We need a remote controlled floating dredge for clearing sludge out of wastewater ponds. The buyer is an integrator who sets each one up for one customer's site, so it has to suit different ponds without a redesign. Nobody rides on it while it works. Figure on 12 a year and a build cost of about $45,000 each.

The ponds are up to 2.7 m deep with flat, lined floors. The cutter must be able to stay at least 25 mm above the liner. It should clear lanes at least 1.2 m wide, travel at up to 6 m/min and hold its line. I want 80 m³/h of slurry ashore against 16 m of total head, with stones up to 30 mm going through. The integrator stocks 100 mm bore hose and 4 inch class 150 fittings, so use those. Shore power is 460 V, 60 Hz, three-phase, with 50 A available.

It goes in by crane, so keep it under 2.5 t, and the launching gaps are 4 m wide. The edges are shallow: with the head up it can't draw more than 400 mm. Two fitters with tools, 200 kg together, will board from one side, and I don't want more than 3 degrees of heel when they do. If the radio drops out, everything must stop by itself. If the power dies with the head on the bottom, we must still be able to raise the head and get the machine back to the bank. It lives outdoors in dirty water, and the people looking after it have ordinary hand tools.

**Design reasoning**

**What the pond asks of the machine**

I size the head for 3 m, not 2.7 m, because the hull may float a little high. I size the pump for 100 m³/h at 20 m, so that worn vanes still give the asked duty. The worst cases are a buried head at full depth, a raised head full of mud, and two people on one edge.

**Two pontoons and four drums**

The pontoons are 700 mm across, 4.5 m long and 1.6 m apart. Half sunk, with their outriggers, they displace 1.73 + 0.40 = 2.13 t at 350 mm draught.

Pontoons alone would float it, but they heel too far. Their waterplane has a second moment of 4.3 m⁴, which leaves about 1.6 m of metacentric height. Then 200 kg at 1.2 m gives 240 / (2,000 × 1.6), or 4.3 degrees. Four 200 litre drums on outriggers add 4.2 m⁴, and the heel falls to 1.9 degrees.

Moulded floats would need tooling that twelve machines a year can't repay. The shells are 3 mm S235, laser-cut, rolled and seam-welded. Foam keeps a holed pontoon afloat.

**Pulling along a rope**

Thrusters lose. At standstill, even an ideal 400 mm propeller needs about 14 kW for 3.7 kN. With the other motors that overloads the 50 A supply, and the wash stirs up the sludge. A rope stretched between the banks guides the hull and needs 0.75 kW.

The knives push back with 407 N m / 0.2 m = 2.0 kN. A 150:1 helical-worm gearmotor gives 400 N m on a rope radius of 108 mm, or 3.7 kN at 7.9 m/min. The rest is for drag and wind. The worm holds without a brake.

Two idlers wrap the rope 248 degrees round a wedging groove. At a friction of 0.12 the slack side then needs about 1 kN. Half a turn in a round groove would need 8 kN.

The rope runs 560 mm off centre, clear of pump and ladder. Pulleys on the two arches take the resulting side pull of 3.7 × 0.56 / 4.03 = 0.5 kN. The sheaves are turned from C45.

**Reaching the floor**

The ladder pivots far aft, so 4 m of reach gets the knives to 3 m at 51 degrees. A 3.2 m ladder would hang at 76 degrees.

Its rails are 100 × 50 × 3 mm tube. At full depth, rope pull and weight put 4.1 kN across the ladder, 0.6 m beyond the hoist lug. That bends the two rails with 58 N/mm². The pivots are 40 mm stainless pins in bronze bushes. One fork locates the ladder sideways and the other lets it float, so weld errors don't bind it.

I estimate that ladder, head and mud need 10.4 kN m when level. With a lever of 3.3 m that is 3.2 kN in the rope. A 24 V motor of 1.43 N m, through 216:1 at 80 percent, gives 247 N m on a 54 mm radius, or 4.6 kN.

The brake acts on the motor's rod and holds 4 × 216 / 0.054 = 16 kN. The worst case is 6.5 kN, with full traverse pull on a deep head and nothing resting on the bed.

**Cutting without touching the liner**

Left- and right-hand flights bring sludge to a central mouth. Twenty bolted knives of wear steel cut a 400 mm circle.

An electric gearmotor at the head would have to survive jams under mud. A 400 cc hydraulic motor gives 407 N m at 73 bar and simply stalls at its relief valve. The 16 cc oil pump on deck supplies 28 l/min against the 24 needed at 60 rpm. At the relief setting it asks 31 N m of a motor rated 30, within its 1.15 service factor.

Acetal gauge wheels carry the head. Their arms are set in 5 degree steps to suit the pond's depth. The arms are S355 because the overhung wheels twist them.

**Keeping the slurry pump on deck**

A submersible pump at the head needs no priming, but about 180 kg there adds 2.1 kN to the hoist rope. The total of 5.3 kN exceeds the hoist's rating. On deck the pump sits 0.88 m above the water and can be serviced dry. A small submersible pump primes it, and a check valve on the ladder holds the water.

At 100 m³/h, 20 m, 1,150 kg/m³ and half efficiency it needs 12.5 kW, or 68 N m. The 15 kW motor gives 81. Volute, cover and impeller are bought in high-chrome iron. The bearing frame is sand-cast round one core and machined, since it must hold bearings, seal and volute in line.

**Steelwork for twelve a year**

The cost aim decides this: no tooling beyond a casting pattern, simple gasket dies and a former for the auger's flights. Most plate parts are laser-cut, with simple folds where needed, and frames are sawn box tube. The bow beam is two identical folded halves. Pins, hubs and sheaves are turned. The two hoist supports are milled from aluminium plate, which gives the drum bushes true seats. Motors, gearing, valves, switchgear and drums are bought.

**Power, signals and hoses**

The shore cable shares the discharge hose's floats. The hoist's 24 V supply and controller sit in the bow beam's end box, which keeps their heavy leads short. The suction hose hangs in a loop that allows the ladder's whole swing.

Loss of radio opens the safety relay. That drops the main contactor and the hoist brake's supply.

**Building and looking after it**

Pontoons, deck, bow beam and arches come first. Foam is poured only after all hull welding. The ladder is raised from below and pinned, then hoist, traverse, pump, oil unit and cabinets follow. Drums, discharge hose and rain sheet go on last.

Each knife has one bolt. The auger slides out through open slots in its end plates. Without power, a lever frees the brake and a cordless driver winds the ladder up in under 1,800 turns at about 1 N m. The rope is then slackened ashore and the dredge towed in.

**Check against the brief**

- Depth 2.7 m: met, about 3.0 m.
- Liner clearance 25 mm: met, 46 mm at 2.7 m with the right step, and 29 mm at 3 m.
- Lane 1.2 m: met, 1.4 m across the knives.
- Speed 6 m/min: met, 7.9 m/min.
- Holding its line: not shown. Side wind bows the rope, so its tension must be worked out for each span; to be tested in wind.
- 80 m³/h at 16 m: to be tested.
- Stones of 30 mm: to be tested with stones. The suction grate passes 36 mm, and the hood stands 236 - 200 = 36 mm off the knives; at 15 mm a stone would jam before it got to the grate. The tightest place is the 31 mm between the innermost knives and the grate. The auger can be reversed to free a jammed stone, but that doesn't bring it ashore.
- Hose and fittings: met, 100 mm bore and 4 inch class 150 flanges.
- Supply 50 A: met when running, about 40 A. At a usual 3 × 25 = 75 A the pump's soft start exceeds it, so the shore breaker must be shown to ride that out, or an inverter fitted; to be tested.
- Mass 2.5 t: to be tested by weighing the first one. I estimate 1,750 kg, and adding up the parts gives about 2,000 kg.
- Width 4 m: met, 3.49 m.
- Draught 400 mm: 350 mm calculated; trim to be tested.
- Heel 3 degrees: not shown. The calculated 1.9 leaves out the list from the oil unit, tank and cabinet, all on the boarding side. That has to be added, and ballasted out if need be; to be tested.
- Stop on radio loss: provided; to be tested.
- Recovery without power: not met. The head can be wound up by hand and the dredge towed in, but the winding isn't safe, and the battery that would replace it has still to be designed.
- Different ponds: met to 3 m deep, by the wheel steps; rope and discharge line are cut to suit.
- Outdoors in dirty water: not shown; the paint system has still to be specified.
- Hand tools: met for knives and wheels, with 18 and 24 mm spanners; the pump's bearings need a puller and a hook spanner, to be supplied.
- $45,000 at 12 a year: not costed; the parts list must be priced before release. Stock tube, laser-cut plate, standard drums and bought drives serve it.

Some weak spots remain. With the drums off, their cradles still stand 2.9 m wide, so it travels as a wide load. The auger motor's guard sticks out 0.3 m, so lanes must be cut in order, with that side over the last lane. The drums keep the cut about 1 m away from a side wall; the buyer has yet to say whether that strip may stay. Wheel steps and lane changes are set from the bank. Winding the ladder up by hand means reaching the hoist from a boat, and someone with both hands busy there can fall into the wastewater. Before release a 24 V battery must be added to feed the hoist, its brake and the radio controls when shore power fails, so that the head is raised from the bank. It needs its own lockable switch, since the cabinet's isolator won't cut it off. Its size, charger and housing have still to be worked out, and so has its change-over from the two 24 V supplies, so that loss of radio stops the hoist on the battery too. The model lacks the battery and its switch. A floor that falls away eats into the liner clearance. The wheel arms are highly stressed, at an estimated 250 N/mm², and need a fatigue sum, thicker plate if that fails, and a load test.

design.py (build123d, millimetres) builds the pieces and their assembly, and ends with product, the parts list, where each made piece names the folder of its shop programs. Its other words: bodies: what moves as one, the first standing still; joins: how the copies of a body hold; joints: a tree, each at 0 in the pose drawn; stops: copies that meet at the end of a range; couples: gears, screws, belts and cables; rolls: how it runs on the floor; cables: drawn only; order: each copy with the way it comes from, and how far; show: about six seconds of the product at work; along: threaded on before the wire is fixed; digs: goes into the ground; yearly: how many are made in a year; spec: the ratings, loads, sizes and flows of such a product; drives: what moves each axis; tools: tool points with their payload; balances: it walks, flies, swims or balances; unit: two parts of one bought reducer or screw. Part 1 of 7:

FILE: design.py
"""Remote-controlled floating dredge: two pontoons, a hoisted ladder with an auger head, a deck pump and a rope traverse."""

from functools import cache
from math import asin, atan2, cos, degrees, hypot, pi, radians, sin, sqrt, tan

from build123d import *

# Hull sizes: x across from the centre line, y aft from the bow, z up from the waterline (the pontoons' axis).

# Pontoons
PONTOON_D, SHELL_T, SHELL_L, COURSES, TRACK = 700, 3, 1500, 3, 800
BULKHEAD_T, BULKHEAD_SET = 2.5, 8
BULKHEAD_Y = (BULKHEAD_SET, SHELL_L - BULKHEAD_SET - BULKHEAD_T, 2 * SHELL_L + BULKHEAD_SET, 3 * SHELL_L - BULKHEAD_SET - BULKHEAD_T)
FILL_D, FILL_Y, VENT_SET, SEAM_ANGLE = 24, 800, 60, 60  # a course has a filling hole and two vents on its crown, and its seam toward +x
PAD_T, PAD_R = 5, 8
ARCH_PAD_W, ARCH_PAD_L, ARCH_PAD_TOP = 240, 350, 388
BEAM_PAD_W, BEAM_PAD_L, BEAM_PAD_TOP, BEAM_PAD_Y = 200, 270, 447.5, (605, 2895, 4345)

# Outrigger drums
DRUM_D, DRUM_L, DRUM_CHIME_D, DRUM_X = 572, 880, 585, 1452
BOW_DRUM_Y, STERN_DRUM_Y, STERN_DRUM_LIFT = 40, 3600, 5  # the stern pair is turned up about the pontoon
BAND_Y, BAND_W, BAND_T, CRADLE_T, BAND_EAR, BAND_LEAN, BAND_NECK, BAND_BOLT_R = (150, 800), 40, 4, 6, 30, 4, 6, 306
BRACKET_T, BRACKET_H = 8, 240

# Lifting eyes, 1 t each: two on the pedestals, and two on the deck rails and a towing eye at the stern
LIFT_EYE_T, LIFT_EYE_L, LIFT_EYE_Z, LIFT_EYE_D, LIFT_EYE_HOLE = 10, 60, 36, 52, 20
BOW_EYE_AT, STERN_EYE_AT, TOW_EYE_X, TOW_JAW_L, TOW_JAW_H = (860, 708), (815, 3950), -420, 80, 16

# Arches, roof and mast
ARCH_W, ARCH_WALL, BOW_ARCH_Y, STERN_ARCH_Y, ARCH_TOP, ARCH_HALF, KNEE_ANGLE = 80, 2.5, 290, 4100, 1870, 455, 42
BEAM_Z = ARCH_TOP - ARCH_W / 2
KNEE_Z = BEAM_Z - (TRACK - ARCH_HALF) * tan(radians(KNEE_ANGLE))
FOOT_T, BOW_FOOT, BOW_FOOT_BOLTS, STERN_FOOT, STERN_FOOT_BOLTS = 12, (230, 330), (184, 250), (180, 180), (130, 130)
ROOF_W, ROOF_X = 30, 440
MAST_X, MAST_W, MAST_TOP, SOCKET_W, SOCKET_L, MAST_BOLT_Z = -270, 60, 2590, 70, 150, 100
MAST_HEAD_T, BEACON_X, BEACON_SCREWS = 6, -115, 70
# Tarpaulin rows: y, height of the crown, drop of the near skirt, its belly, drop of the far skirt
TARP_ROWS = ((335, 10, 110, 22, 40), (560, 26, 95, 40, 70), (760, 30, 60, 24, 50), (1020, 42, 150, 46, 80), (1230, 46, 125, 26, 60),
             (1400, 54, 80, 44, 90), (1640, 48, 185, 28, 110), (1860, 34, 225, 52, 80), (2040, 18, 250, 30, 120), (2230, 6, 215, 62, 100))
TARP_T, TIE_Y, TIE_W, TIE_T = 2, (400, 1300, 2170), 4.8, 1.2

# Bow beam
PEDESTAL_W, PEDESTAL_L, PEDESTAL_WALL, PEDESTAL_TOP, PEDESTAL_RIB, PEDESTAL_RIB_Z = 150, 250, 4, 682, (120, 45, 6), 580
CAP_T, END_BOX_Y, END_BOX_TOP, LID_T, TAB_T, TAB_W = 10, 540, 985, 5, 8, 24
PEDESTAL_GLANDS, PEDESTAL_GLAND_Z = ((-25, 1, 16), (25, 1, 20), (40, -1, 20)), 75  # x, aft or fore face, thread
LID_SCREWS, LID_GLANDS, LID_GASKET_T, LID_GAP = (70, 218), ((-15, 55, 20), (35, 20, 16)), 5, 3.5
GIRDER_Y, GIRDER_W, GIRDER_H, GIRDER_Z, GIRDER_T, GIRDER_R = 570, 170, 420, 545, 3, 20
GIRDER_L = 2 * TRACK - PEDESTAL_W
BREATHER_X, BREATHER_Y = -400, 30
LIMIT_T, LIMIT_GAP, LIMIT_DROP, LIMIT_SCREWS = 18, 8, 45, 24  # the near stop post trips the switch 45 before it meets the beam
SUPPLY_Y, SUPPLY_H, CONTROLLER_Y, CONTROLLER_H, BOX_SCREWS, CAP_SLOT_Y = -25, 205, 65, 130, 112, 104  # hoist supply and controller in the near end box
LOCK_T, LOCK_GAP, LOCK_DROP, LOCK_STOW = 10, 5, 105, 45  # two M16 bolts lock the raised ladder to the beam
LOCK_SLOT_L, LOCK_SLOT_W, LOCK_SLOT_TOP = 95, 28, 25  # they enter the posts' slots anywhere from the beam to 70 under it, and the ladder is let down onto them

# Stern deck
DECK_W, DECK_FRONT, DECK_AFT, DECK_TOP, DECK_T = 1800, 2760, 4480, 550, 2.5
JOIST_W, JOIST_H, JOIST_WALL = 50, 100, 2.5
JOIST_Z = DECK_TOP - DECK_T - JOIST_H / 2
DECK_HOLES, DECK_HOLE_D = ((-700, 3130), (-500, 2990), (385, 3760)), 80  # ways for the auger hoses, the cables and the priming hose
DECK_WINDOW_W, DECK_WINDOWS = 460, ((2820, 3265), (3335, 4065), (4135, 4330))  # between the joists the pump tray is the deck
STEP_OUT, STEP_Y, STEP_W, STEP_TOP, STEP_LIP, STEP_T = 1200, 3340, 680, 535, 35, 4
STEP_KNEE_PITCH, STEP_KNEE_HOOK = 280, 25
CLEAT_AT, CLEAT_BOLTS, CLEAT_T, SHORE_CABLE_D, NUT_PLATE_W = (-272, 4390), 54, 3, 21, 65
CHAFE_D, CHAFE_L, CHAFE_OUT, CHAFE_SQUEEZE = 27, 140, 30, 0.5  # a sleeve takes the shore cable from its cleat over the deck's cut edge
POST_W, POST_WALL, POST_SLEEVE_D = 50, 3, 14
RAIN_HOLE_D, RAIN_HOLE_Z = 8, 10  # drains each open-topped post and the mast socket, just above its weld

# Conduit rack
RACK_X, RACK_W, RACK_H, RACK_TOP, RACK_Y, RACK_L, RACK_BRACKET_Y, FAR_BRACKET_Y = -475, 150, 35, 345, 900, 2000, (1050, 1850, 2560), 750
CONDUIT_D, CONDUIT_WALL, CONDUIT_PITCH, CONDUIT_R, CONDUIT_RISE, CONDUIT_BEND_Y = 33.7, 2, 45, 100, 70, 2600
CONDUIT_Z = RACK_TOP + CONDUIT_D / 2

# Ladder
PIVOT_Y, PIVOT_Z, PITCH, PITCH_MAX, REACH = 3300, 300, 15, 51, 4000  # the knives reach 3 m down, with the hoist rope 26 clear of the bow beam
RAIL_X, RAIL_W, RAIL_H, RAIL_WALL, RAIL_START = 300, 50, 100, 3, 90
EYE_T, EYE_D, EYE_BORE, EYE_TONGUE, EYE_FORK = 40, 120, 50, 100, (80, 52)
PIN_D, PIN_L, PIN_GROOVE_D, BUSH_FLANGE, HANGER_T, KEEPER_T, KEEPER_BOLTS, KEEPER_Z = 40, 104, 30, 4, 12, 8, 56, 35
KEEPER_PLAY = 0.5  # on each side, so that the pin's groove takes the painted keeper at the plate's thickest
HANGER_GAPS = [EYE_T + 2 * BUSH_FLANGE + play for play in (2, 12)]  # the near fork locates the ladder, the far one lets it float
CAM_R, CAM_W, CAM_LEAD, SENSOR_PAD, SENSOR_PAD_T, ANGLE_SENSOR_X = 111, 30, 3, (40, 44), 10, 150  # the eye's cam trips the lower limit switch
STOP_R, LUG_R, LUG_Z, LUG_T = PIVOT_Y - GIRDER_Y, 3400, 150, 12
CROSS_R, CROSS_W = (150, 1250, STOP_R, LUG_R), 50
ARM_ANGLE = 58  # the head arms, of the rails' tube, run out to the end plates and carry the auger by them; at 50 the gauge wheels' highest step would foul them
CLIP_R, CLIP_SIZE, CLIP_T, CLIP_HALF, CLIP_COVER_T, CLIP_PITCH, OIL_HOSE_D = (700, 1700, 2450, 3050), (80, 30), 10, 17, 3, 45, 22  # twin clamps, DIN 3015-3
SUCTION_R, CHECK_VALVE_L = 2620, 100

# Slurry line: 4 inch pipe, class 150 flanges
PIPE_D, PIPE_WALL, FLANGE_D, FLANGE_T, FLANGE_PCD, FLANGE_BOLTS, FLANGE_SET = 101.6, 3, 229, 15, 190.5, 8, 5
GASKET_CUT, GASKET_T = 3, 2.4  # as cut, and squeezed by a fifth
SUCTION_Z = (RAIL_H - PIPE_D) / 2
HOSE_D, HOSE_BORE, TAIL_L, CUFF_L, HOSE_ON = 116, 100, 130, 90, 85
BARB_D, BARBS, BARB_LAND, BARB_RAMP, HOSE_CLAMP_Z = 105, (14, 52), 4, 6, (6, 44)  # the barbs' backs from the tail's tip; a clamp lies behind each
OUTLET_L, RISER_FOOT, RISER_TOP = 250, (-525, 3500, 1060), (-790, 3700, 1475)  # the riser passes aft of the cabinet door's swing
SADDLE_X, SADDLE_Y, SADDLE_Z, SADDLE_L, SADDLE_D, SADDLE_DISC_D = -760, 4400, 1383, 280, 114.3, 220
FLOAT_D, FLOAT_L, FLOAT_X, FLOAT_Y = 280, 380, -600, (5300, 5740)  # the line runs on to the bank
HOSE_RISE, HOSE_FIRST_R, HOSE_R, HOSE_SADDLE_X = 230, 250, 500, -810  # the corrugated discharge hose may be bent to 250
SHOE_W, SHOE_T, SHOE_WRAP, SHOE_LEAN, SHOE_END, SHOE_RIB_T = 90, 3, 66, 48, 15, 5  # carries it round the bend over the saddle
COLLAR_D, COLLAR_L, COLLAR_S = 108, 60, 170  # the socket partway up the riser

# Cutterhead
HEAD_W, END_PLATE_T, SHROUD_T, SHROUD_GAP, SHROUD_FLAT, SHROUD_R = 1500, 12, 3, 236, 140, 166  # the hood stands 36 off the knives, for stones
AUGER_TUBE_D, AUGER_TUBE_WALL, AUGER_TUBE_L, HUB_L, HUB_SPIGOT = 114.3, 4, 1470, 7, 12
AUGER_JOURNAL_D, DRIVE_JOURNAL_L, IDLE_JOURNAL_L, MOTOR_SCREW_Z, SLOT_W, SLOT_ANGLE = 49.98, 90, 78, 8, 56, 17
UNIT_W, UNIT_BOLTS, UNIT_HOLE_D, UNIT_FOOT_T, UNIT_SCREW_Z, UNIT_WASHER = 143, 111, 16, 18, 47, (28, 15, 2.5)  # flange unit UCF 210, for M14 bolts
TORQUE_R, TORQUE_ANGLE, TORQUE_T, TORQUE_POST_D, TORQUE_EYE_D, MOTOR_NECK = 180, 35, 12, 40, 68, 20
TORQUE_SLEEVE, TORQUE_SHELL = (32, 25, 60), (55, 51, 55)  # the bush's two steel tubes: outside, bore, long. Its rubber bears 1.3 N/mm2 rated and 1.9 at the relief
SHIELD_R, SHIELD_T, SHIELD_L, SHIELD_LEGS, SHIELD_DRAIN_AT = 100, 4, 292, (140, 20), (-55, -60)  # round the auger motor; legs: over the hose ends, under them
SHIELD_FOOT_T, SHIELD_FOOT_R, SHIELD_BOLT_R, SHIELD_BOLT_ANGLES = 8, 146, 126, (90, 126, 198, 234, 270)
GRATE_L, GRATE_H, GRATE_END_H, GRATE_T = 130, 30, 8, 6  # a cross over the suction mouth passes stones to 36; the impeller passes 60
SEAT_6205, BUSH_PRESS, BUSH_PLAY = 51.98, 0.08, 0.2  # N7 for a turning outer ring; a bronze bush closes by most of its press
FLIGHT_D, FLIGHT_PITCH, FLIGHT_T, FLIGHT_START, FLIGHT_HALVES, FLIGHT_ANGLE = 267, 228, 10, 45, 6, 179
KNIVES, KNIFE_T, KNIFE_R, KNIFE_BOLT_R, KNIFE_BEVEL, KNIFE_LAND, HOLDER_T = 10, 8, 200, 148, 30, 1, 12
KNIFE_EDGE = ((51, 27), (193, 52))
SAE_PILOT, SAE_HOLES, MOTOR_SHAFT_D = 82.55, 106.4, 32  # SAE A two-bolt motor face
# The gauge wheels run behind the shroud, inside the cut. Their arms are set round the auger's axis, in steps of 5 degrees, to suit the ladder's slope:
# as drawn the knives cut level with the treads; one step higher they dig 36 below them, one step lower they pass 36 above a liner; the last step keeps them 29 above it at 3 m
WHEEL_D, WHEEL_W, WHEEL_AXLE_D, AXLE_SHOULDER, AXLE_THREAD = 254, 50, 40, (50, 62), 27
WHEEL_R, WHEEL_ANGLE, WHEEL_ARM_T, QUADRANT_R, QUADRANT_STEP, QUADRANT_HOLES, ARM_SPAN = 420, 25, 10, 175, 10, 8, 30
ARM_SET = WHEEL_ANGLE - QUADRANT_STEP / 2  # the axle stands in the arm's lower hole
WATERLINE = REACH * sin(radians(PITCH)) + WHEEL_R * sin(radians(WHEEL_ANGLE - PITCH)) + WHEEL_D / 2 - PIVOT_Z  # the wheels stand on the bed

# Hoist: s runs along the drum toward +x. Foot 254 x 114.3, as on vehicle winches
HOIST_X, HOIST_Z, HOIST_FOOT, HOIST_PLATE_T = 25, 1610, (254, 114.3), 10
SUPPORT_T, SUPPORT_W, SUPPORT_LOW, SUPPORT_BORE, SUPPORT_RECESS_D, SUPPORT_RECESS = 60, 220, 100, 70, 176, 10
SUPPORT_TOP = ARCH_TOP - ARCH_W - HOIST_PLATE_T - HOIST_Z
SUPPORT_S = (HOIST_FOOT[0] + SUPPORT_T) / 2
TIE_RODS, HOUSING_PCD, HOUSING_D, HOUSING_L, BRAKE_ROOM = ((-98, -62), (98, -62), (-92, 105), (92, 105)), 168, 190, 228, 143
PILOT_D, PILOT_L, RING_FLANGE_T = 150, 3, 30  # centres the brake housing and the gear end
COIL_TURNS, COIL_S, ANCHOR_S, ANCHOR_GAP, ANCHOR_ANGLES, ANCHOR_TOP, ANCHOR_THREAD = 14, -2, 75, 18, (0, 90), 63, 14  # the rope's end is clamped to the barrel
BARREL_D, BARREL_HALF, JOURNAL_D, BARREL_BORE, BARREL_HEX, BARREL_HEX_L, DRUM_FLANGE_D, DRUM_FLANGE_T = 100, 103.7, 60, 31, 30, 40, 170, 8
HOIST_ROPE_D, ROD_AF, ROD_S, COUPLER_S, COUPLER_L, COUPLER_SCREWS = 8, 10, (-333, 250), -358, 50, (12, 38)
BRAKE_PCD, BRAKE_L, HOIST_MOTOR_PCD, STAGE_PITCH, STAGE_RATIO, HOUSING_GLAND_Z = 72, 42, 88, 28, 6, 78
BRAKE_DISC = (12, 18)  # its faces, from the brake's seat
RELEASE_Z, RELEASE_R, RELEASE_L, BOOT_D = 33, 58, 80, 32  # the brake's hand lever, on the aft side
HOIST_MOTOR_L, WIND_CAP_THREAD = 152, 16
BRAKE_ROOM_D, COUPLER_D, SUPPORT_THREAD, TIE_THREAD, HOUSING_THREADS, GLAND_THREAD = 138, 26, 24, 23, (22, 10, 12), 12
CHAIN_LINK, END_LINK, CHAIN_LINKS = (24, 11, 8), (60, 30, 10), 15  # inside length, inside width, wire; EN 818-2. An end link passes over the shackle's eye, and takes the thimble
SHACKLE_L, ROPE_CLIP_Z = 50, (215, 320, 395)

# Traverse
ROPE_X, ROPE_D, SHEAVE_D, SHEAVE_W, SHEAVE_ROOT_D, SHEAVE_GAP, GROOVE_ANGLE = 560, 9.5, 236, 36, 206, 240, 20
TRAVERSE_Y, IDLER_Z, TRAVERSE_PLATE_X, TRAVERSE_PLATE_T, GEAR_PCD = 2640, 838, 590, 10, 120
DRIVE_Z = IDLER_Z - SHEAVE_GAP * sin(radians(60))
WORM_Y, WORM_Z, PINION_Y, WORM_RATIO, HELICAL_RATIO = 75, 110, 115, 50, 3
GUIDE_D, GUIDE_W, GUIDE_ROOT_D, GUIDE_Z, GUIDE_OUT, CHEEK_T, CHEEK_GAP = 140, 28, 116, 1510, 70, 6, 31
GUIDE_WEB_L, GUIDE_WEB_GAP, GUIDE_WEB_LEAN = 160, 6, 15  # between the cheeks
WASHER_T, PIN_THREAD, GEAR_SHAFT_D = 5, 24, 35
DISH_D, DISH_DEPTH, IDLER_HUB, DRIVE_HUB = 184, 11, (84, 38), (72, 44)  # hubs: across, long
IDLER_SEAT, IDLER_CLIP_GROOVE, AXLE_CLIP_GROOVE, IDLER_COLLAR_D, IDLER_STUD = (3, 33), (55, 33, 35.15), (23.9, 1.7, 3), 64, (24, 38)
TAIL_DEPTHS = (100, 40)  # the plate's tail under the deck, at the beam and at the joist

# Pump: s runs from the impeller toward the motor. Inside
PUMP_Y, PUMP_Z, OUTLET_TILT, OUTLET_OFFSET, OUTLET_FACE = 3190, 880, 8, 125, 205
COVER_S, COVER_T, SUCTION_FACE, COVER_PCD, FRAME_S, FRAME_L, FRAME_PCD, FRAME_FLANGE_T = -72, 18, -147, 296, 75, 247, 232, 20
CAST_RIB_T, OUTLET_RIB, VOLUTE_LUG_R, VOLUTE_LUG_ANGLE = 12, (108, 60), 196, 130  # ribs behind the outlet flange: tip radius, length
STAND_PCD, STAND_T, CAP_PCD, FRAME_PLUG_S, PUMP_MOTOR_S = 168, 20, 128, (112, 230), 526
FACE_SEAL_END, WEEP_S, WEEP_D, OIL_SEAL_S, CAP_L, IMPELLER_SHIM_T = 130, 140, 10, 150, 24, 2
COVER_RING = (253.4, 5.3, -56, 7.2)  # O-ring: bore, cord, middle, groove's width
NOSE_RING, BACK_RING = (65, 3, 60, 4), (68, 2.5, 1.9, 3.4)  # the face seal's O-rings: as above; and bore, cord, groove's depth and width
FACE_SEAL_PCD, FACE_SEAL_SCREW_S, FACE_SEAL_THREAD, FACE_SEAL_PILOT_L = 86, 82, 15, 9
SPOT_FACE_D, SPOT_FACE_DEPTH, OIL_PORT_THREAD, COPPER_RING = 26, 1.5, 16, (22, 16.2, 1.5)  # ports M16 x 1.5 to DIN 3852
PRIMER_AT, PRIMER_SCREWS, PRIMER_H, PRIMER_HOSE_D = (385, 3700, -142), 110, 140, 26
PRIMER_SHELF_W, PRIMER_LEG, PRIMER_LEG_ANGLE = 100, 36, 63
PUMP_KEYS = ((35, 10, 8, 5, 1, 32), (42, 12, 8, 5, 358, 45))  # shaft, key width, height, depth, start, length
SHAFT_SEAT_D, SHAFT_COLLAR, SHAFT_THREAD, FRAME_D, FRAME_THREADS = 50.02, (186, 262), 27, 196, (23, 17)
SHAFT_CLIP_GROOVE, FRAME_CLIP_GROOVE, COUPLING_SCREWS = (47, 163.85, 166), (93.5, 186, 189.15), (19, 103)
NUT_RELIEF, NUT_THREAD, NUT_S = (47.5, 313, 317), (50, 1.5, 330), 316  # M50 x 1.5 and its end
SHAFT_ROUNDS = ((34.98, -3, 40), (45, 40, 159), (SHAFT_SEAT_D, 159, 186), (SHAFT_SEAT_D, 262, 313), (45, 330, 351), (41.98, 352, 410))  # ground: diameter, from, to
TRAY_W, TRAY_L, TRAY_H, TRAY_T, TRAY_Y, RIM_W, RIM_T = 500, 1560, 140, 2, 3570, 20, 3
BASE_W, BASE_L, BASE_Y, BASE_TOP, MOTOR_PAD_T, SHIM_T = 340, 950, 3750, 700, 20, 2  # the base bridges the two joists
STAND_R, DRAIN_AT = BASE_W / 2 - PAD_R - PAD_T, (210, 24)
PUMP_MOTOR_FEET, OIL_MOTOR_FEET = (254, 254, 108), (190, 140, 70)  # IEC 160L and 112M: across, along, from the face
PUMP_MOTOR_SIZE, OIL_MOTOR_SIZE, TRAVERSE_MOTOR_SIZE = (300, 580), (196, 330), (136, 240)  # across, long
GUARD_S, GUARD_L, GUARD_HALF, GUARD_TOP, GUARD_SCREW_X, GUARD_END_H, GUARD_END_T = 437, 170, 64, 950, 84, 145, 3

# Oil unit and valve
OIL_X, OIL_MOTOR_Y, OIL_PUMP_L = -620, 3720, 165
TANK_X, TANK_Y, TANK_D, TANK_H, TANK_T, TANK_PLATE_T, TANK_PCD = -500, 4220, 350, 360, 3, 6, 390
TANK_LID_T, TANK_PORTS = 10, ((-40, -110), (60, -100), (125, 20), (-135, -40))  # suction, return, filler, level switch
HATCH_AT, HATCH_D, HATCH_PCD, HATCH_COVER_D, HATCH_T = (-30, 55), 140, 166, 190, 5  # cleaning hole
SOCKET_D, SOCKET_OUT, SOCKET_ANGLE, SOCKET_Z, DIP_L = 32, 14, 225, (24, 290), (240, 310)  # drain and sight glass on the aft side; dip tubes
ADAPTOR_HEX, ADAPTOR_L, HOSE_END_L = 10, 22, 62
PRESSURE_END, SUCTION_END = (22, 27, 12), (27, 32, 19)  # M22 x 1.5 and M27 x 2: port, across flats, bore; 28 l/min is drawn at 1.6 m/s
SHELF_X, SHELF_W, SHELF_Y, SHELF_L, SHELF_Z, SHELF_T, SHELF_POST_Y = -660, 130, 3150, 640, 880, 6, (2860, 3300)
VALVE_Y, VALVE_PORT_Y, VALVE_PORT_Z, VALVE_W, VALVE_BOLTS = 3220, (-130, -60, 10, 80), 45, 110, 300

# Cabinet: u toward the bow, v up, w out of the door
CABINET_AT, CABINET_W, CABINET_H, CABINET_D, CABINET_T, DOOR_W, DOOR_LIP = (-448, 3285, 1537), 470, 535, 184, 1.5, 190, 24
CABINET_BOLTS, CABINET_POST_TOP, DOOR_GAP = (390, 400), 1760, 1
HINGE_V, HINGE_OUT, HINGE_SCREWS, DOOR_SWING, LATCH_W, LATCH_SCREWS, LEAF_T = 180, 8.5, ((-17, -18), (-17, 18)), 120, 150, ((-15, 0), (-32, 0)), 3  # hinges and latch
LAMPS, ISOLATOR_AT, SELECTOR_AT, STOP_AT = ((-185, -7), (-133, -110), (-31, -110), (-180, -200)), (-35, 9), (78, -104), (-56, -200)
# Glands to EN 62444, pitch 1.5: M32 grips 14 to 21, M20 7 to 13, M16 5 to 9
LARGE_GLANDS = ((-130, 45), (-75, 45), (62, 45))
SMALL_GLANDS = ((-25, 45), (12, 45), (-12, 85), (195, 85), (117, 85))
SIGNAL_GLANDS = ((195, 45), (155, 85), (155, 45), (115, 45), (155, 125))
FAN_AT, VENT_AT, FAN_W, FAN_T, FAN_BORE, FAN_SCREWS, FILTER_W, FILTER_T = (52, 116), (190, 100), 92, 25, 88.2, 82.5, 96, 14  # air goes in by the floor and out by the aft wall
PANEL_W, PANEL_T, DIN_V, DIN_L, DIN_SCREWS, DEVICE_L = 8.3, 4, (175, ISOLATOR_AT[1], -135), 406, 320, 34  # 35 mm rail

# Control box, for the 24 V gear: u, v and w as in the cabinet. Inside
CASE_AT, CASE_W, CASE_H, CASE_D, CASE_LID_D, CASE_T, CASE_BOLTS, CASE_SCREWS = (CABINET_AT[0], 3830, 1310), 300, 400, 135, 15, 1.25, 350, (276, 376)
CASE_RAIL_V, CASE_RAIL_W, CASE_RAIL_L, CASE_RAIL_SCREWS = (116, 0, -104), 10, 270, 200
CASE_GLANDS, CASE_GLAND_W = ((88, 32), (42, 20), (-40, 16), (-100, 16)), 30  # u, thread: link, supply, beacon, aerial
LOCAL_SWITCHES = [(u, -150) for u in range(-90, 91, 60)]  # hoist, traverse, auger, pump

# Modules on the rails: width, height, depth, u, rail. Rails 3 to 5 are the control box's
MODULES = {"Main breaker": (78, 120, 80, -135, 0), "Main contactor": (56, 116, 110, -66, 0), "Pump breaker": (54, 86, 72, -9, 0), "Oil breaker": (54, 86, 72, 47, 0),
           "Drive breaker": (54, 86, 72, 103, 0), "Control breaker": (36, 86, 72, 150, 0), "Soft starter": (56, 130, 112, -174, 1), "Oil contactor": (46, 120, 96, -104, 1),
           "Isolator switch": (54, 92, 74, ISOLATOR_AT[0], 1), "Inverter": (72, 140, 112, 40, 1), "Control supply": (48, 124, 112, 115, 1), "Priming supply": (48, 124, 112, 178, 1),
           "Priming contactor": (24, 86, 90, -190, 2), "Power terminals": (170, 56, 46, -92, 2), "Priming breaker": (18, 86, 72, 24, 2), "Control terminals": (160, 68, 56, 120, 2),
           "Logic relay": (252, 90, 60, 0, 3), "Radio receiver": (110, 84, 56, -72, 4), "Safety relay": (24, 100, 110, 15, 4), "Branch protector": (70, 90, 46, 82, 4), "Link terminals": (160, 68, 56, 25, 5)}

TRANSMITTER_AT, TRANSMITTER_TURN, SNAP_HOOK, SNAP_HOOK_AT = (170, 570), 105, (40, 14, 2.5), (0, -111.5, 15.5)

# Metric fasteners: pitch, across flats, head, nut, socket head across, clearance hole
METRIC = {4: (0.7, 7, 2.8, 3.2, 7, 4.5), 5: (0.8, 8, 3.5, 4.7, 8.5, 5.5), 6: (1, 10, 4, 5.2, 10, 6.6), 8: (1.25, 13, 5.3, 6.8, 13, 9),
          10: (1.5, 16, 6.4, 8.4, 16, 11), 12: (1.75, 18, 7.5, 10.8, 18, 13.5), 14: (2, 21, 8.8, 12.8, 21, 15.5), 16: (2, 24, 10, 14.8, 24, 17.5), 24: (3, 36, 15, 21.5, 36, 26)}

X, Y, Z = Vector(1, 0, 0), Vector(0, 1, 0), Vector(0, 0, 1)
UP, DOWN = (Align.CENTER, Align.CENTER, Align.MIN), (Align.CENTER, Align.CENTER, Align.MAX)
SIDES = (-1, 1)


# Places, patterns and sketches

def spot(origin, z=Z, x=None):
    """A place with its z along z, and its x along x."""
    return Location(Plane(origin, x_dir=x, z_dir=z))


def ring(pcd, count, start=0):
    return [(pcd / 2 * cos(radians(start + 360 * k / count)), pcd / 2 * sin(radians(start + 360 * k / count))) for k in range(count)]


def corners(across, along):
    return [(i * across / 2, j * along / 2) for i in SIDES for j in SIDES]


def clear(d):
    """Radius of the clearance hole for a metric screw."""
    return METRIC[d][5] / 2


def tapped_hole(d, depth):
    """A blind thread, drilled three pitches deeper."""
    pitch = METRIC[d][0]
    Hole(d / 2, depth)
    Hole((d - pitch) / 2, depth + 3 * pitch)


def half_section(*points):
    """The (r, z) outline of a turned piece."""
    with BuildSketch(Plane.XZ) as section:
        Polygon(*points, align=None)
    return section.sketch


def sleeve(outer, inner, length):
    with BuildPart() as part:
        with BuildSketch():
            Circle(outer / 2)
            if inner:
                Circle(inner / 2, mode=Mode.SUBTRACT)
        extrude(amount=length)
    return part.part


def sawn(w, h, wall, length, start=0, end=0, bevel=0):
    """Box tube (round tube if h is None) along z, mitred at its start and end; the bevel leans the end along y."""
    with BuildPart() as part:
        with BuildSketch(Plane.XY.offset(-w)):
            if h is None:
                Circle(w / 2)
                Circle(w / 2 - wall, mode=Mode.SUBTRACT)
            else:
                RectangleRounded(w, h, 2 * wall)
                RectangleRounded(w - 2 * wall, h - 2 * wall, wall, mode=Mode.SUBTRACT)
        extrude(amount=length + 2 * w)
        split(bisect_by=Plane((0, 0, 0), z_dir=(-sin(radians(start)), 0, cos(radians(start)))), keep=Keep.TOP)
        split(bisect_by=Plane((0, 0, length), z_dir=(-tan(radians(end)), -tan(radians(bevel)), 1)), keep=Keep.BOTTOM)
    return part.part


def fold_stations(t, base, folds):
    """Where a strip's underside lies, and its heading, before and after each flat (a length) or bend (angle up, inside radius)."""
    stations = [(Vector(base / 2, 0), 0)]
    for fold in folds:
        point, heading = stations[-1]
        if isinstance(fold, tuple):
            angle, radius = fold
            arm = Y.rotate(Axis.Z, heading) * (radius + t if angle > 0 else -radius)
            stations.append((point + arm - arm.rotate(Axis.Z, angle), heading + angle))
        else:
            stations.append((point + X.rotate(Axis.Z, heading) * fold, heading))
    return stations


def fold_section(t, left, base, right):
    """The section of a folded strip: a flat base on z = 0, and the flats and bends that follow on each side."""
    with BuildSketch(Plane.XZ) as section:
        Rectangle(base, t, align=(Align.CENTER, Align.MIN))
        for side, folds in zip(SIDES, (left, right)):
            stations = fold_stations(t, base, folds)
            for fold, (a, a_heading), (b, b_heading) in zip(folds, stations, stations[1:]):
                c, d = b + Y.rotate(Axis.Z, b_heading) * t, a + Y.rotate(Axis.Z, a_heading) * t
                a, b, c, d, way = (Vector(side * p.X, p.Y) for p in (a, b, c, d, X.rotate(Axis.Z, a_heading)))
                with BuildLine():
                    Line(a, d)
                    Line(b, c)
                    for ends in ((a, b), (d, c)):
                        TangentArc(*ends, tangent=way) if isinstance(fold, tuple) else Line(*ends)
                make_face()
    return section.sketch


def channel(t, radius, width, height):
    leg = [(90, radius), height - radius - t]
    return t, leg, width - 2 * (radius + t), leg


def pan(length, width, height, t):
    """A box folded from one blank, with a bend radius of one thickness. The corner seams are welded tight; their beads are left out"""
    with BuildPart() as part:
        for a, b, turn in ((length, width, 0), (width, length, 90)):
            extrude(fold_section(*channel(t, t, a, height)).rotate(Axis.Z, turn), b / 2 - 2 * t, both=True)
            with Locations(Rot(0, 0, turn)), Locations(*[(s * (a - t) / 2, 0, 2 * t) for s in SIDES]):
                Box(t, b - 2 * t - 0.4, height - 2 * t, align=UP)
    return part.part


def keyway(bore, width, depth):
    with BuildSketch() as section:
        Circle(bore / 2)
        Rectangle(bore / 2 + depth, width, align=(Align.MIN, Align.CENTER))
    return section.sketch


def rope_groove(root_d, radius, z):
    """A groove with a round root and straight flanks."""
    centre, lean = Vector(root_d / 2 + radius, z), radians(GROOVE_ANGLE)
    feet = [centre + Vector(-sin(lean), s * cos(lean)) * radius for s in SIDES]
    tops = [foot + Vector(cos(lean), s * sin(lean)) * 20 for foot, s in zip(feet, SIDES)]
    with BuildSketch(Plane.XZ) as section:
        with BuildLine():
            ThreePointArc(feet[0], (root_d / 2, z), feet[1])
            Polyline(feet[1], tops[1], tops[0], feet[0])
        make_face()
    return section.sketch


HULL = Pos(0, 0, WATERLINE)
LADDER = HULL * Pos(0, PIVOT_Y, PIVOT_Z) * Rot(PITCH, 0, 0)
AUGER = LADDER * spot((0, -REACH, 0), X, Y)
HOIST = HULL * spot((HOIST_X, BOW_ARCH_Y, HOIST_Z), X, Y)
TRAVERSE = HULL * spot((TRAVERSE_PLATE_X + TRAVERSE_PLATE_T, TRAVERSE_Y, DRIVE_Z), X, Y)
PUMP = HULL * spot((0, PUMP_Y, PUMP_Z), Y, -X)
VOLUTE = PUMP * Rot(0, 0, OUTLET_TILT)
OUTLET = VOLUTE * spot((OUTLET_FACE, OUTLET_OFFSET, 0), X, Y)
CABINET, CASE = (HULL * spot(back, -X, -Y) for back in (CABINET_AT, CASE_AT))
FLIP = Rot(0, 180, 0)


def at(x, y, z, up=Z, along=None):
    return HULL * spot((x, y, z), up, along)


def point(frame, *xyz):
    return (frame * Pos(*xyz)).position


def way(frame, direction=Z):
    return point(frame, *direction) - frame.position


def mitred(origin, heading, before):
    """The place of a pipe that turns off from the way before; its x points to the outside of the turn."""
    return spot(origin, heading, before - heading * heading.dot(before))


# The two elbows of the discharge pipe
ELBOWS = [point(OUTLET, 0, 0, GASKET_T + FLANGE_SET + OUTLET_L), point(HULL, *RISER_FOOT)]
LINK, RISER = ELBOWS[1] - ELBOWS[0], point(HULL, *RISER_TOP) - ELBOWS[1]
OUTLET_WAY, LINK_WAY, RISER_WAY = way(OUTLET), LINK.normalized(), RISER.normalized()
ELBOW_MITRES = [OUTLET_WAY.get_angle(LINK_WAY) / 2, LINK_WAY.get_angle(RISER_WAY) / 2]
LINK_PIPE = mitred(ELBOWS[0], LINK_WAY, OUTLET_WAY)
LINK_END = [-degrees(atan2(RISER_WAY.dot(way(LINK_PIPE, side)), 1 + RISER_WAY.dot(LINK_WAY))) for side in (X, Y)]

# The discharge hose's corners: off the riser, round the saddle's shoe, and plumb down to the water. In the hull's frame
SHOE_R, HOSE_CREST, SADDLE_SEAT = HOSE_R - HOSE_D / 2 - SHOE_T, Vector(RISER_TOP) + RISER_WAY * HOSE_RISE, Vector(HOSE_SADDLE_X, SADDLE_Y, SADDLE_Z)
SHOE_CHORD, SHOE_AXIS = SHOE_R * cos(radians(SHOE_WRAP / 2)), (SADDLE_SEAT - HOSE_CREST).cross(Z).normalized()
HOSE_WAY = Z.cross(SHOE_AXIS)
SHOE = spot(SADDLE_SEAT, SHOE_AXIS, HOSE_WAY) * Rot(0, 0, SHOE_LEAN) * Pos(-SHOE_CHORD, 0, 0)
TO_CREST = HOSE_CREST - SHOE.position
HOSE_WRAP = HOSE_WAY.get_angle(TO_CREST) + degrees(asin(HOSE_R / TO_CREST.length)) - 90
HOSE_KNEE = SHOE.position + (HOSE_WAY + Z * tan(radians(HOSE_WRAP / 2))) * HOSE_R

# The hoist rope's line, from the ladder's lug to the front of the drum
LUG = point(LADDER, 0, -LUG_R, LUG_Z)
WRAP_R = (BARREL_D + HOIST_ROPE_D) / 2
TO_DRUM = Vector(0, BOW_ARCH_Y, HOIST_Z + WATERLINE) - LUG
FALL_WAY = TO_DRUM.normalized().rotate(Axis.X, degrees(asin(WRAP_R / TO_DRUM.length)))
FALL = spot(LUG, FALL_WAY, X)
FALL_L = sqrt(TO_DRUM.length ** 2 - WRAP_R ** 2)
HOIST_LEVER = (LUG - LADDER.position).cross(FALL_WAY).length
CHAIN_Z = SHACKLE_L - 0.8
EYE_Z = CHAIN_Z + CHAIN_LINKS * CHAIN_LINK[0] + 2 * END_LINK[0] - 0.8


# Standard parts

@cache
def make_hex_bolt(d, length):
    _, flats, head, *_ = METRIC[d]
    with BuildPart() as part:
        with BuildSketch():
            RegularPolygon(flats / 2, 6, major_radius=False)
        extrude(amount=head)
        Cylinder(d / 2, length, align=DOWN)
    return part.part


@cache
def make_nut(d):
    _, flats, _, height, *_ = METRIC[d]
    with BuildPart() as part:
        with BuildSketch():
            RegularPolygon(flats / 2, 6, major_radius=False)
            Circle(d / 2, mode=Mode.SUBTRACT)
        extrude(amount=height)
    return part.part


@cache
def make_insert_nut(d):
    _, flats, _, height, *_ = METRIC[d]
    with BuildPart() as part:
        add(make_nut(d))
        revolve(half_section((d / 2, height), (0.47 * flats, height), (0.4 * flats, height + 0.3 * d), (d / 2, height + 0.3 * d)), Axis.Z)
    return part.part


@cache
def make_earth_stud():
    return sleeve(6, 0, 12)


@cache
def make_cap_screw(d, length):
    with BuildPart() as part:
        Cylinder(METRIC[d][4] / 2, d, align=UP)
        Cylinder(d / 2, length, align=DOWN)
        with BuildSketch(Plane.XY.offset(d)):
            RegularPolygon(0.4 * d, 6, major_radius=False)
        extrude(amount=-d / 2, mode=Mode.SUBTRACT)
    return part.part


@cache
def make_set_screw(d, length):
    with BuildPart() as part:
        Cylinder(d / 2, length, align=DOWN)
        with BuildSketch():
            RegularPolygon(d / 4, 6, major_radius=False)
        extrude(amount=-0.4 * length, mode=Mode.SUBTRACT)
    return part.part


@cache
def make_bearing_ring(bore, outside, width, outer):
    race = bore + 0.32 * (outside - bore)
    return sleeve(outside, race + 0.5, width) if outer else sleeve(race, bore, width)


@cache
def make_lip_seal(shaft, outside, width):
    with BuildPart() as part:
        r, R = shaft / 2, outside / 2
        revolve(half_section((r, 0), (R, 0), (R, width), (R - 2, width), (R - 2, 2), (r + 2, 2), (r + 2, width - 1), (r, width - 1)), Axis.Z)
    return part.part


@cache
def make_circlip(outer, inner, t):
    with BuildPart() as part:
        with BuildSketch():
            Circle(outer / 2)
            Circle(inner / 2, mode=Mode.SUBTRACT)
            Rectangle(outer, 6, align=(Align.MIN, Align.CENTER), mode=Mode.SUBTRACT)
        extrude(amount=t)
    return part.part


@cache
def make_key(width, height, length):
    with BuildPart() as part:
        with BuildSketch():
            SlotOverall(length, width)
        extrude(amount=height)
    return part.part


@cache
def make_gland(thread, cable):
    with BuildPart() as part:
        with BuildSketch():
            RegularPolygon(thread / 2 + 2, 6, major_radius=False)
        extrude(amount=6)
        revolve(half_section((0, -8), (thread / 2, -8), (thread / 2, 18), (thread / 2 - 3, 24), (0, 24)), Axis.Z)
        Hole(cable / 2)
    return part.part


@cache
def make_lock_nut(thread):
    with BuildPart() as part:
        with BuildSketch():
            RegularPolygon(thread / 2 + 2.5, 6, major_radius=False)
            Circle(thread / 2, mode=Mode.SUBTRACT)
        extrude(amount=4)
    return part.part


@cache
def make_clinch_nut():
    with BuildPart() as part:
        revolve(half_section((3, -0.9), (4.35, -0.9), (4.35, 0), (5.5, 0), (5.5, 4), (3, 4)), Axis.Z)
    return part.part


def adaptor(port, flats, bore):
    """Stays in the port; its nose takes the hose's swivel nut."""
    with BuildPart() as part:
        with BuildSketch():
            RegularPolygon(flats / 2, 6, major_radius=False)
        extrude(amount=ADAPTOR_HEX)
        with Locations((0, 0, -12)):
            Cylinder(port / 2, 12 + ADAPTOR_L, align=UP)
        Hole(bore / 2)
    return part.part


def swivel_end(port, flats, bore):
    """A crimped hose end with its swivel nut, drawn from the port's face."""
    neck = bore / 2 + 3
    with BuildPart() as part:
        with BuildSketch(Plane.XY.offset(ADAPTOR_HEX + 2)):
            RegularPolygon(flats / 2 + 1.5, 6, major_radius=False)
        extrude(amount=18)
        revolve(half_section((0, 30), (neck, 30), (neck, 33), (neck + 4, 33), (neck + 4, HOSE_END_L), (0, HOSE_END_L)), Axis.Z)
        Cylinder(port / 2, ADAPTOR_L, align=UP, mode=Mode.SUBTRACT)
        Hole(bore / 2)
    return part.part


def make_port_adaptor():
    return adaptor(*PRESSURE_END)


def make_suction_adaptor():
    return adaptor(*SUCTION_END)


def hex_plug(d, flats, head):
    """Its head bears on z = 0."""
    with BuildPart() as part:
        with BuildSketch():
            RegularPolygon(flats / 2, 6, major_radius=False)
        extrude(amount=head)
        Cylinder(d / 2, 12, align=DOWN)
    return part.part


@cache
def make_collar_plug(d, length, collar_t):
    """DIN 908; its collar bears on z = 0."""
    with BuildPart() as part:
        Cylinder(d / 2 + 2.5, collar_t, align=UP)
        Cylinder(d / 2, length, align=DOWN)
        with BuildSketch(Plane.XY.offset(collar_t)):
            RegularPolygon(d / 4, 6, major_radius=False)
        extrude(amount=-7.5, mode=Mode.SUBTRACT)
    return part.part


def make_hose_fitting():
    return swivel_end(*PRESSURE_END)


def make_suction_fitting():
    return swivel_end(*SUCTION_END)


def motor_gland(d, length):
    """The mouth of the cable gland on a motor's terminal box."""
    return spot((-d / 4 - 22, 0.6 * d, -0.3 * length), -X)


def motor_frame(d, length, shaft_d):
    """The finned body of an IEC motor: face on z = 0, fan cowl toward -z, terminal box toward +y."""
    r, fin = d / 2, 0.07 * d
    with BuildPart() as part:
        with BuildSketch(Plane.XY.offset(-0.1 * length)):
            with PolarLocations(r, 24, 7.5):
                Rectangle(2 * fin, 0.016 * d)
        extrude(amount=-0.62 * length)
        revolve(half_section((0, 0), (0.72 * r, 0), (r, -0.06 * length), (r, -0.74 * length), (r + fin, -0.74 * length), (r + fin, -0.94 * length), (0.85 * r, -length), (0, -length)), Axis.Z)
        with Locations((0, r + 0.06 * d, -0.3 * length)):
            Box(0.5 * d, 0.26 * d, 0.5 * d)
        with Locations(motor_gland(d, length)):
            Cylinder(0.07 * d + 2, 24, align=DOWN)
        revolve(half_section((0, 1), (shaft_d / 2 + 2.05, 1), (shaft_d / 2 + 2.05, -0.1 * length), (0.6 * r + 0.5, -0.1 * length), (0.6 * r + 0.5, -0.68 * length), (shaft_d / 2 + 2.05, -0.68 * length),
                             (shaft_d / 2 + 2.05, -0.8 * length), (0.9 * r, -0.8 * length), (0.9 * r, -0.94 * length), (0.7 * r, -0.98 * length), (0, -0.98 * length)), Axis.Z, mode=Mode.SUBTRACT)
        with Locations(Pos(0, 0, -length)), PolarLocations(0.45 * r, 10):
            Hole(0.11 * r, 0.03 * length)
    return part.part


def footed_motor(d, length, shaft_d, height, feet, bolt, foot_t):
    across, along, back = feet
    with BuildPart() as part:
        add(motor_frame(d, length, shaft_d))
        with Locations(*[(s * (across / 2 - 18), foot_t / 2 - height, -back - along / 2) for s in SIDES]):
            Box(76, foot_t, along + 50)
        with Locations(*[(s * (across / 2 - 42), foot_t - height + d / 10, -back - along / 2) for s in SIDES]):
            Box(28, d / 5, along + 50)
        with Locations(*[spot((u, foot_t - height, v - back - along / 2), Y) for u, v in corners(across, along)]):
            Hole(clear(bolt), foot_t)
        with Locations(*[(u * (1 + 50 / across), foot_t - height + 2 * bolt, v - back - along / 2) for u, v in corners(across, along)]):
            Box(50 + 2 * bolt, 4 * bolt, 2.6 * bolt, mode=Mode.SUBTRACT)
    return part.part


def motor_rotor(d, length, shaft_d, shaft_l, key=None):
    """Shaft, cage and fan."""
    r, neck = d / 2, shaft_d / 2 + 2
    with BuildPart() as part:
        revolve(half_section((0, shaft_l), (shaft_d / 2, shaft_l), (shaft_d / 2, 0), (neck, 0), (neck, -0.1 * length - 0.5), (0.5 * r, -0.1 * length - 0.5), (0.6 * r, -0.18 * length), (0.6 * r, -0.6 * length),
                             (0.5 * r, -0.68 * length + 0.5), (neck, -0.68 * length + 0.5), (neck, -0.93 * length), (0, -0.93 * length)), Axis.Z)
        with Locations(Pos(0, 0, -0.87 * length)), PolarLocations(0.45 * r, 6):
            Box(0.8 * r, 3, 0.1 * length)
        if key:
            with Locations((shaft_d / 2, 0, 0.55 * shaft_l)):
                Box(6, key, 0.7 * shaft_l)
    return part.part


# Hull

def make_pontoon_shell():
    with BuildPart() as part:
        with BuildSketch(Plane.XZ):
            Circle(PONTOON_D / 2)
            Circle(PONTOON_D / 2 - SHELL_T, mode=Mode.SUBTRACT)
        extrude(amount=-SHELL_L)
        with Locations(*CROWN_HOLES):
            Hole(FILL_D / 2, 10)
    return part.part


CROWN_HOLES = [Rot(0, -SEAM_ANGLE, 0) * Pos(0, y, PONTOON_D / 2) for y in (VENT_SET, FILL_Y, SHELL_L - VENT_SET)]


def make_bulkhead():
    return sleeve(PONTOON_D - 2 * SHELL_T - 0.4, 0, BULKHEAD_T)


def make_foam():
    with BuildPart() as part:
        with BuildSketch(Plane.XZ.offset(-BULKHEAD_SET - BULKHEAD_T)):
            Circle(PONTOON_D / 2 - SHELL_T)
        extrude(amount=2 * (BULKHEAD_SET + BULKHEAD_T) - SHELL_L)
        with Locations(*CROWN_HOLES):
            Hole(FILL_D / 2 + 2, 14)
    return part.part


def make_fill_plug():
    with BuildPart() as part:
        revolve(half_section((0, -12), (FILL_D / 2 - 1, -12), (FILL_D / 2, -8), (FILL_D / 2, 0), (16, 0), (15, 3), (0, 3)), Axis.Z)
    return part.part


def saddle_pad(width, top):
    return channel(PAD_T, PAD_R, width, top - sqrt((PONTOON_D / 2) ** 2 - (width / 2 - PAD_T) ** 2))


ARCH_PAD_FOLD, BEAM_PAD_FOLD = saddle_pad(ARCH_PAD_W, ARCH_PAD_TOP), saddle_pad(BEAM_PAD_W, BEAM_PAD_TOP)


def make_arch_pad():
    with BuildPart() as part:
        extrude(fold_section(*ARCH_PAD_FOLD), ARCH_PAD_L / 2, both=True)
        with Locations(*corners(*BOW_FOOT_BOLTS)):
            Hole(clear(16))
    return part.part


def make_beam_pad():
    with BuildPart() as part:
        extrude(fold_section(*BEAM_PAD_FOLD), BEAM_PAD_L / 2, both=True)
        Hole(6)  # drain
    return part.part

def make_drum():
    """A 200 litre tight-head drum with two rolling hoops and a bung."""
    r, chime = DRUM_D / 2, DRUM_CHIME_D / 2
    hoops = lambda r: [p for z in (DRUM_L / 3, 2 * DRUM_L / 3) for p in ((r, z - 22), (r + 5, z - 6), (r + 5, z + 6), (r, z + 22))]
    with BuildPart() as part:
        revolve(half_section((0, 36), (r - 4, 36), (r - 2, 0), (chime, 0), (chime, 12), (r, 14), *hoops(r), (r, DRUM_L - 14), (chime, DRUM_L - 12), (chime, DRUM_L), (r - 2, DRUM_L), (r - 4, DRUM_L - 36), (0, DRUM_L - 36)), Axis.Z)
        revolve(half_section((0, 38), (r - 2, 38), *hoops(r - 2), (r - 2, DRUM_L - 38), (0, DRUM_L - 38)), Axis.Z, mode=Mode.SUBTRACT)
        with Locations((-222, 40, 36)):
            Cylinder(32, 14, align=DOWN)
    return part.part


def band_fold(t):
    return t, [], BAND_EAR, [(90 - BAND_LEAN, t), BAND_NECK, (2 * BAND_LEAN - 180, DRUM_D / 2), BAND_NECK, (90 - BAND_LEAN, t), BAND_EAR]


def band_centre(t):
    """Where the drum's axis lies, in the section of a half band."""
    return fold_stations(t, BAND_EAR, band_fold(t)[3])[2][0] - Y.rotate(Axis.Z, 90 - BAND_LEAN) * DRUM_D / 2


def half_band(t, hole_r):
    with BuildPart() as part:
        extrude(fold_section(*band_fold(t)), BAND_W / 2, both=True)
        with Locations(*[(band_centre(t).X + s * BAND_BOLT_R, 0) for s in SIDES]):
            Hole(hole_r)
    return part.part


def make_drum_cradle():
    return half_band(CRADLE_T, 3)


def make_drum_band():
    """Its ears stand clear of the cradle's, so the two bolts draw it onto the drum; they are set to 2 N m in thread-locking compound."""
    return half_band(BAND_T, clear(6))


def make_lifting_eye():
    with BuildPart() as part:
        with BuildSketch():
            Rectangle(LIFT_EYE_L, 10, align=(Align.CENTER, Align.MIN))
            with Locations((0, LIFT_EYE_Z)):
                Circle(LIFT_EYE_D / 2)
            make_hull()
        extrude(amount=LIFT_EYE_T)
        with Locations((0, LIFT_EYE_Z)):
            Hole(LIFT_EYE_HOLE / 2)
    return part.part


def make_towing_eye():
    """Lies in the line of the tow, level with the deck, and straddles the aft beam."""
    gap = DECK_T + JOIST_H + 0.4
    with BuildPart() as part:
        with BuildSketch():
            Polygon((-TOW_JAW_L, TOW_JAW_H), (-TOW_JAW_L, 0), (5 - JOIST_W, -gap - TOW_JAW_H), (TOW_JAW_H, -gap - TOW_JAW_H), align=None)
            with Locations((LIFT_EYE_Z, 0)):
                Circle(LIFT_EYE_D / 2)
            make_hull()
            Rectangle(TOW_JAW_L, gap, align=Align.MAX, mode=Mode.SUBTRACT)
        extrude(amount=LIFT_EYE_T)
        with Locations((LIFT_EYE_Z, 0)):
            Hole(LIFT_EYE_HOLE / 2)
    return part.part


def make_drum_bracket():
    """Its origin is on the pontoon's axis."""
    with BuildPart() as part:
        with BuildSketch():
            with Locations(((DRUM_X - TRACK) / 2 + 30, 0)):
                Rectangle(200, BRACKET_H)
            Circle(PONTOON_D / 2 + 0.1, mode=Mode.SUBTRACT)
            with Locations((DRUM_X - TRACK, 0)):
                Circle(DRUM_D / 2 + CRADLE_T + 0.1, mode=Mode.SUBTRACT)
        extrude(amount=BRACKET_T)
    return part.part


# Arches, roof and mast

LEG_MITRE, KNEE_MITRE = (90 - KNEE_ANGLE) / 2, KNEE_ANGLE / 2
BOW_LEG_CUT = (ARCH_W, ARCH_W, ARCH_WALL, KNEE_Z - ARCH_PAD_TOP - FOOT_T, 0, LEG_MITRE)
STERN_LEG_CUT = (ARCH_W, ARCH_W, ARCH_WALL, KNEE_Z - DECK_TOP - FOOT_T, 0, LEG_MITRE)
ARCH_KNEE_CUT = (ARCH_W, ARCH_W, ARCH_WALL, (TRACK - ARCH_HALF) / cos(radians(KNEE_ANGLE)), -LEG_MITRE, KNEE_MITRE)
ARCH_BEAM_CUT = (ARCH_W, ARCH_W, ARCH_WALL, 2 * ARCH_HALF, -KNEE_MITRE, KNEE_MITRE)
ROOF_RAIL_CUT = (ROOF_W, ROOF_W, 1.5, STERN_ARCH_Y - BOW_ARCH_Y + ARCH_W)
MAST_SOCKET_CUT = (SOCKET_W, SOCKET_W, 4, SOCKET_L)
MAST_CUT = (MAST_W, MAST_W, 3, MAST_TOP - ARCH_TOP)


def make_bow_leg():
    return sawn(*BOW_LEG_CUT)


def make_stern_leg():
    return sawn(*STERN_LEG_CUT)


def make_arch_knee():
    return sawn(*ARCH_KNEE_CUT)


def make_arch_beam():
    return sawn(*ARCH_BEAM_CUT)


def make_roof_rail():
    return sawn(*ROOF_RAIL_CUT)


def foot_plate(size, bolts):
    with BuildPart() as part:
        with BuildSketch():
            RectangleRounded(*size, 8)
        extrude(amount=FOOT_T)
        with Locations(*corners(*bolts)):
            Hole(clear(16))
        Hole(8)  # vents the arch
    return part.part


def make_bow_foot():
    return foot_plate(BOW_FOOT, BOW_FOOT_BOLTS)


def make_stern_foot():
    return foot_plate(STERN_FOOT, STERN_FOOT_BOLTS)


def cross_drilled(cut, heights, d):
    with BuildPart() as part:
        add(sawn(*cut))
        with Locations(*[spot((0, 0, z), Y) for z in heights]):
            Hole(d / 2)
        with Locations(spot((0, -POST_W / 2, RAIN_HOLE_Z), Y)):
            Hole(RAIN_HOLE_D / 2, 10)
    return part.part


def make_mast_socket():
    with BuildPart() as part:
        add(sawn(*MAST_SOCKET_CUT))
        with Locations(spot((0, -SOCKET_W / 2, MAST_BOLT_Z), Y)):
            Hole(clear(10), 10)
        with Locations(spot((0, -SOCKET_W / 2, RAIN_HOLE_Z), Y)):
            Hole(RAIN_HOLE_D / 2, 10)
    return part.part


def make_mast():
    return sawn(*MAST_CUT)


def make_mast_head():
    with BuildPart() as part:
        with BuildSketch():
            with Locations((-75, 0)):
                RectangleRounded(230, 76, 10)
        extrude(amount=MAST_HEAD_T)
        with Locations(*[(BEACON_X + s * BEACON_SCREWS / 2, 0) for s in SIDES]):
            Hole(clear(6))
        with Locations((BEACON_X, 0)):
            Hole(8)  # the beacon's and the aerial's cables
    return part.part


def make_beacon():
    """Lamp and aerial in one lying housing."""
    with BuildPart() as part:
        with Locations(spot((0, 0, 44), X)):
            Cylinder(38, 210)
        fillet(part.edges().filter_by(GeomType.CIRCLE), 12)
        Box(110, 40, 16, align=UP)
        with Locations((0, 0, 80)):
            Cylinder(5, 40, align=UP)
        with Locations(*[(s * BEACON_SCREWS / 2, 0, 0) for s in SIDES]):
            Hole(3, 17)
    return part.part


def make_tarpaulin():
    """Draped over the roof rails, whose tops are z = 0."""
    t, edge = TARP_T, ROOF_X + ROOF_W / 2
    with BuildPart() as part:
        for y, crown, near, belly, far in TARP_ROWS:
            inside = [(-edge - belly / 3 - 4, -near), (-edge - belly, -near / 2), (-edge - 4, -8), (-edge, 0), (ROOF_W - edge, 0), (-0.7 * edge, 0.8 * crown), (-0.2 * edge, crown),
                      (0.5 * edge, 0.7 * crown), (edge - ROOF_W, 0), (edge, 0), (edge + 4, -8), (edge + belly / 2, -far)]
            shifts = [(-t, 0)] * 3 + [(-t, t)] + [(0, t)] * 5 + [(t, t)] + [(t, 0)] * 2
            with BuildSketch(Plane.XZ.offset(-y)):
                Polygon(*inside, *[(x + u, z + v) for (x, z), (u, v) in zip(inside, shifts)][::-1], align=None)
        loft()
        with Locations(*[(s * ROOF_X + k * (ROOF_W + TIE_T) / 2, y) for s in SIDES for k in SIDES for y in TIE_Y]):
            Hole(5, 30)  # eyelets
    return part.part


def make_tarpaulin_tie():
    """A cable tie round the rail and the sheet on it; the rail's top is z = 0."""
    with BuildPart() as part:
        with BuildSketch(Plane.XZ):
            with Locations((0, (TARP_T - ROOF_W) / 2)):
                RectangleRounded(ROOF_W + 2 * TIE_T, ROOF_W + TARP_T + 2 * TIE_T, TIE_T)
                Rectangle(ROOF_W, ROOF_W + TARP_T, mode=Mode.SUBTRACT)
        extrude(amount=TIE_W / 2, both=True)
        with Locations((0, 0, -ROOF_W - TIE_T)):
            Box(6, TIE_W + 2 * TIE_T, 4, align=DOWN)
            Box(6 - 2 * TIE_T, TIE_W, 4, align=DOWN, mode=Mode.SUBTRACT)
    return part.part


# Bow beam

PEDESTAL_CUT = (PEDESTAL_W, PEDESTAL_L, PEDESTAL_WALL, PEDESTAL_TOP - BEAM_PAD_TOP)
END_BOX_CUT = (PEDESTAL_W, PEDESTAL_L, PEDESTAL_WALL, END_BOX_TOP - PEDESTAL_TOP - CAP_T)
GIRDER_FOLD = channel(GIRDER_T, GIRDER_R, GIRDER_H, GIRDER_W / 2)
PEDESTAL_HOLES = [spot((x, s * PEDESTAL_L / 2, PEDESTAL_GLAND_Z), s * Y) for x, s, _ in PEDESTAL_GLANDS]
BOX_SCREW_AT = [(s * BOX_SCREWS / 2, y) for y in (SUPPLY_Y, CONTROLLER_Y) for s in SIDES]


def make_pedestal():
    with BuildPart() as part:
        add(sawn(*PEDESTAL_CUT))
        for place, (*_, d) in zip(PEDESTAL_HOLES, PEDESTAL_GLANDS):
            with Locations(place):
                Hole(d / 2, 10)
    return part.part
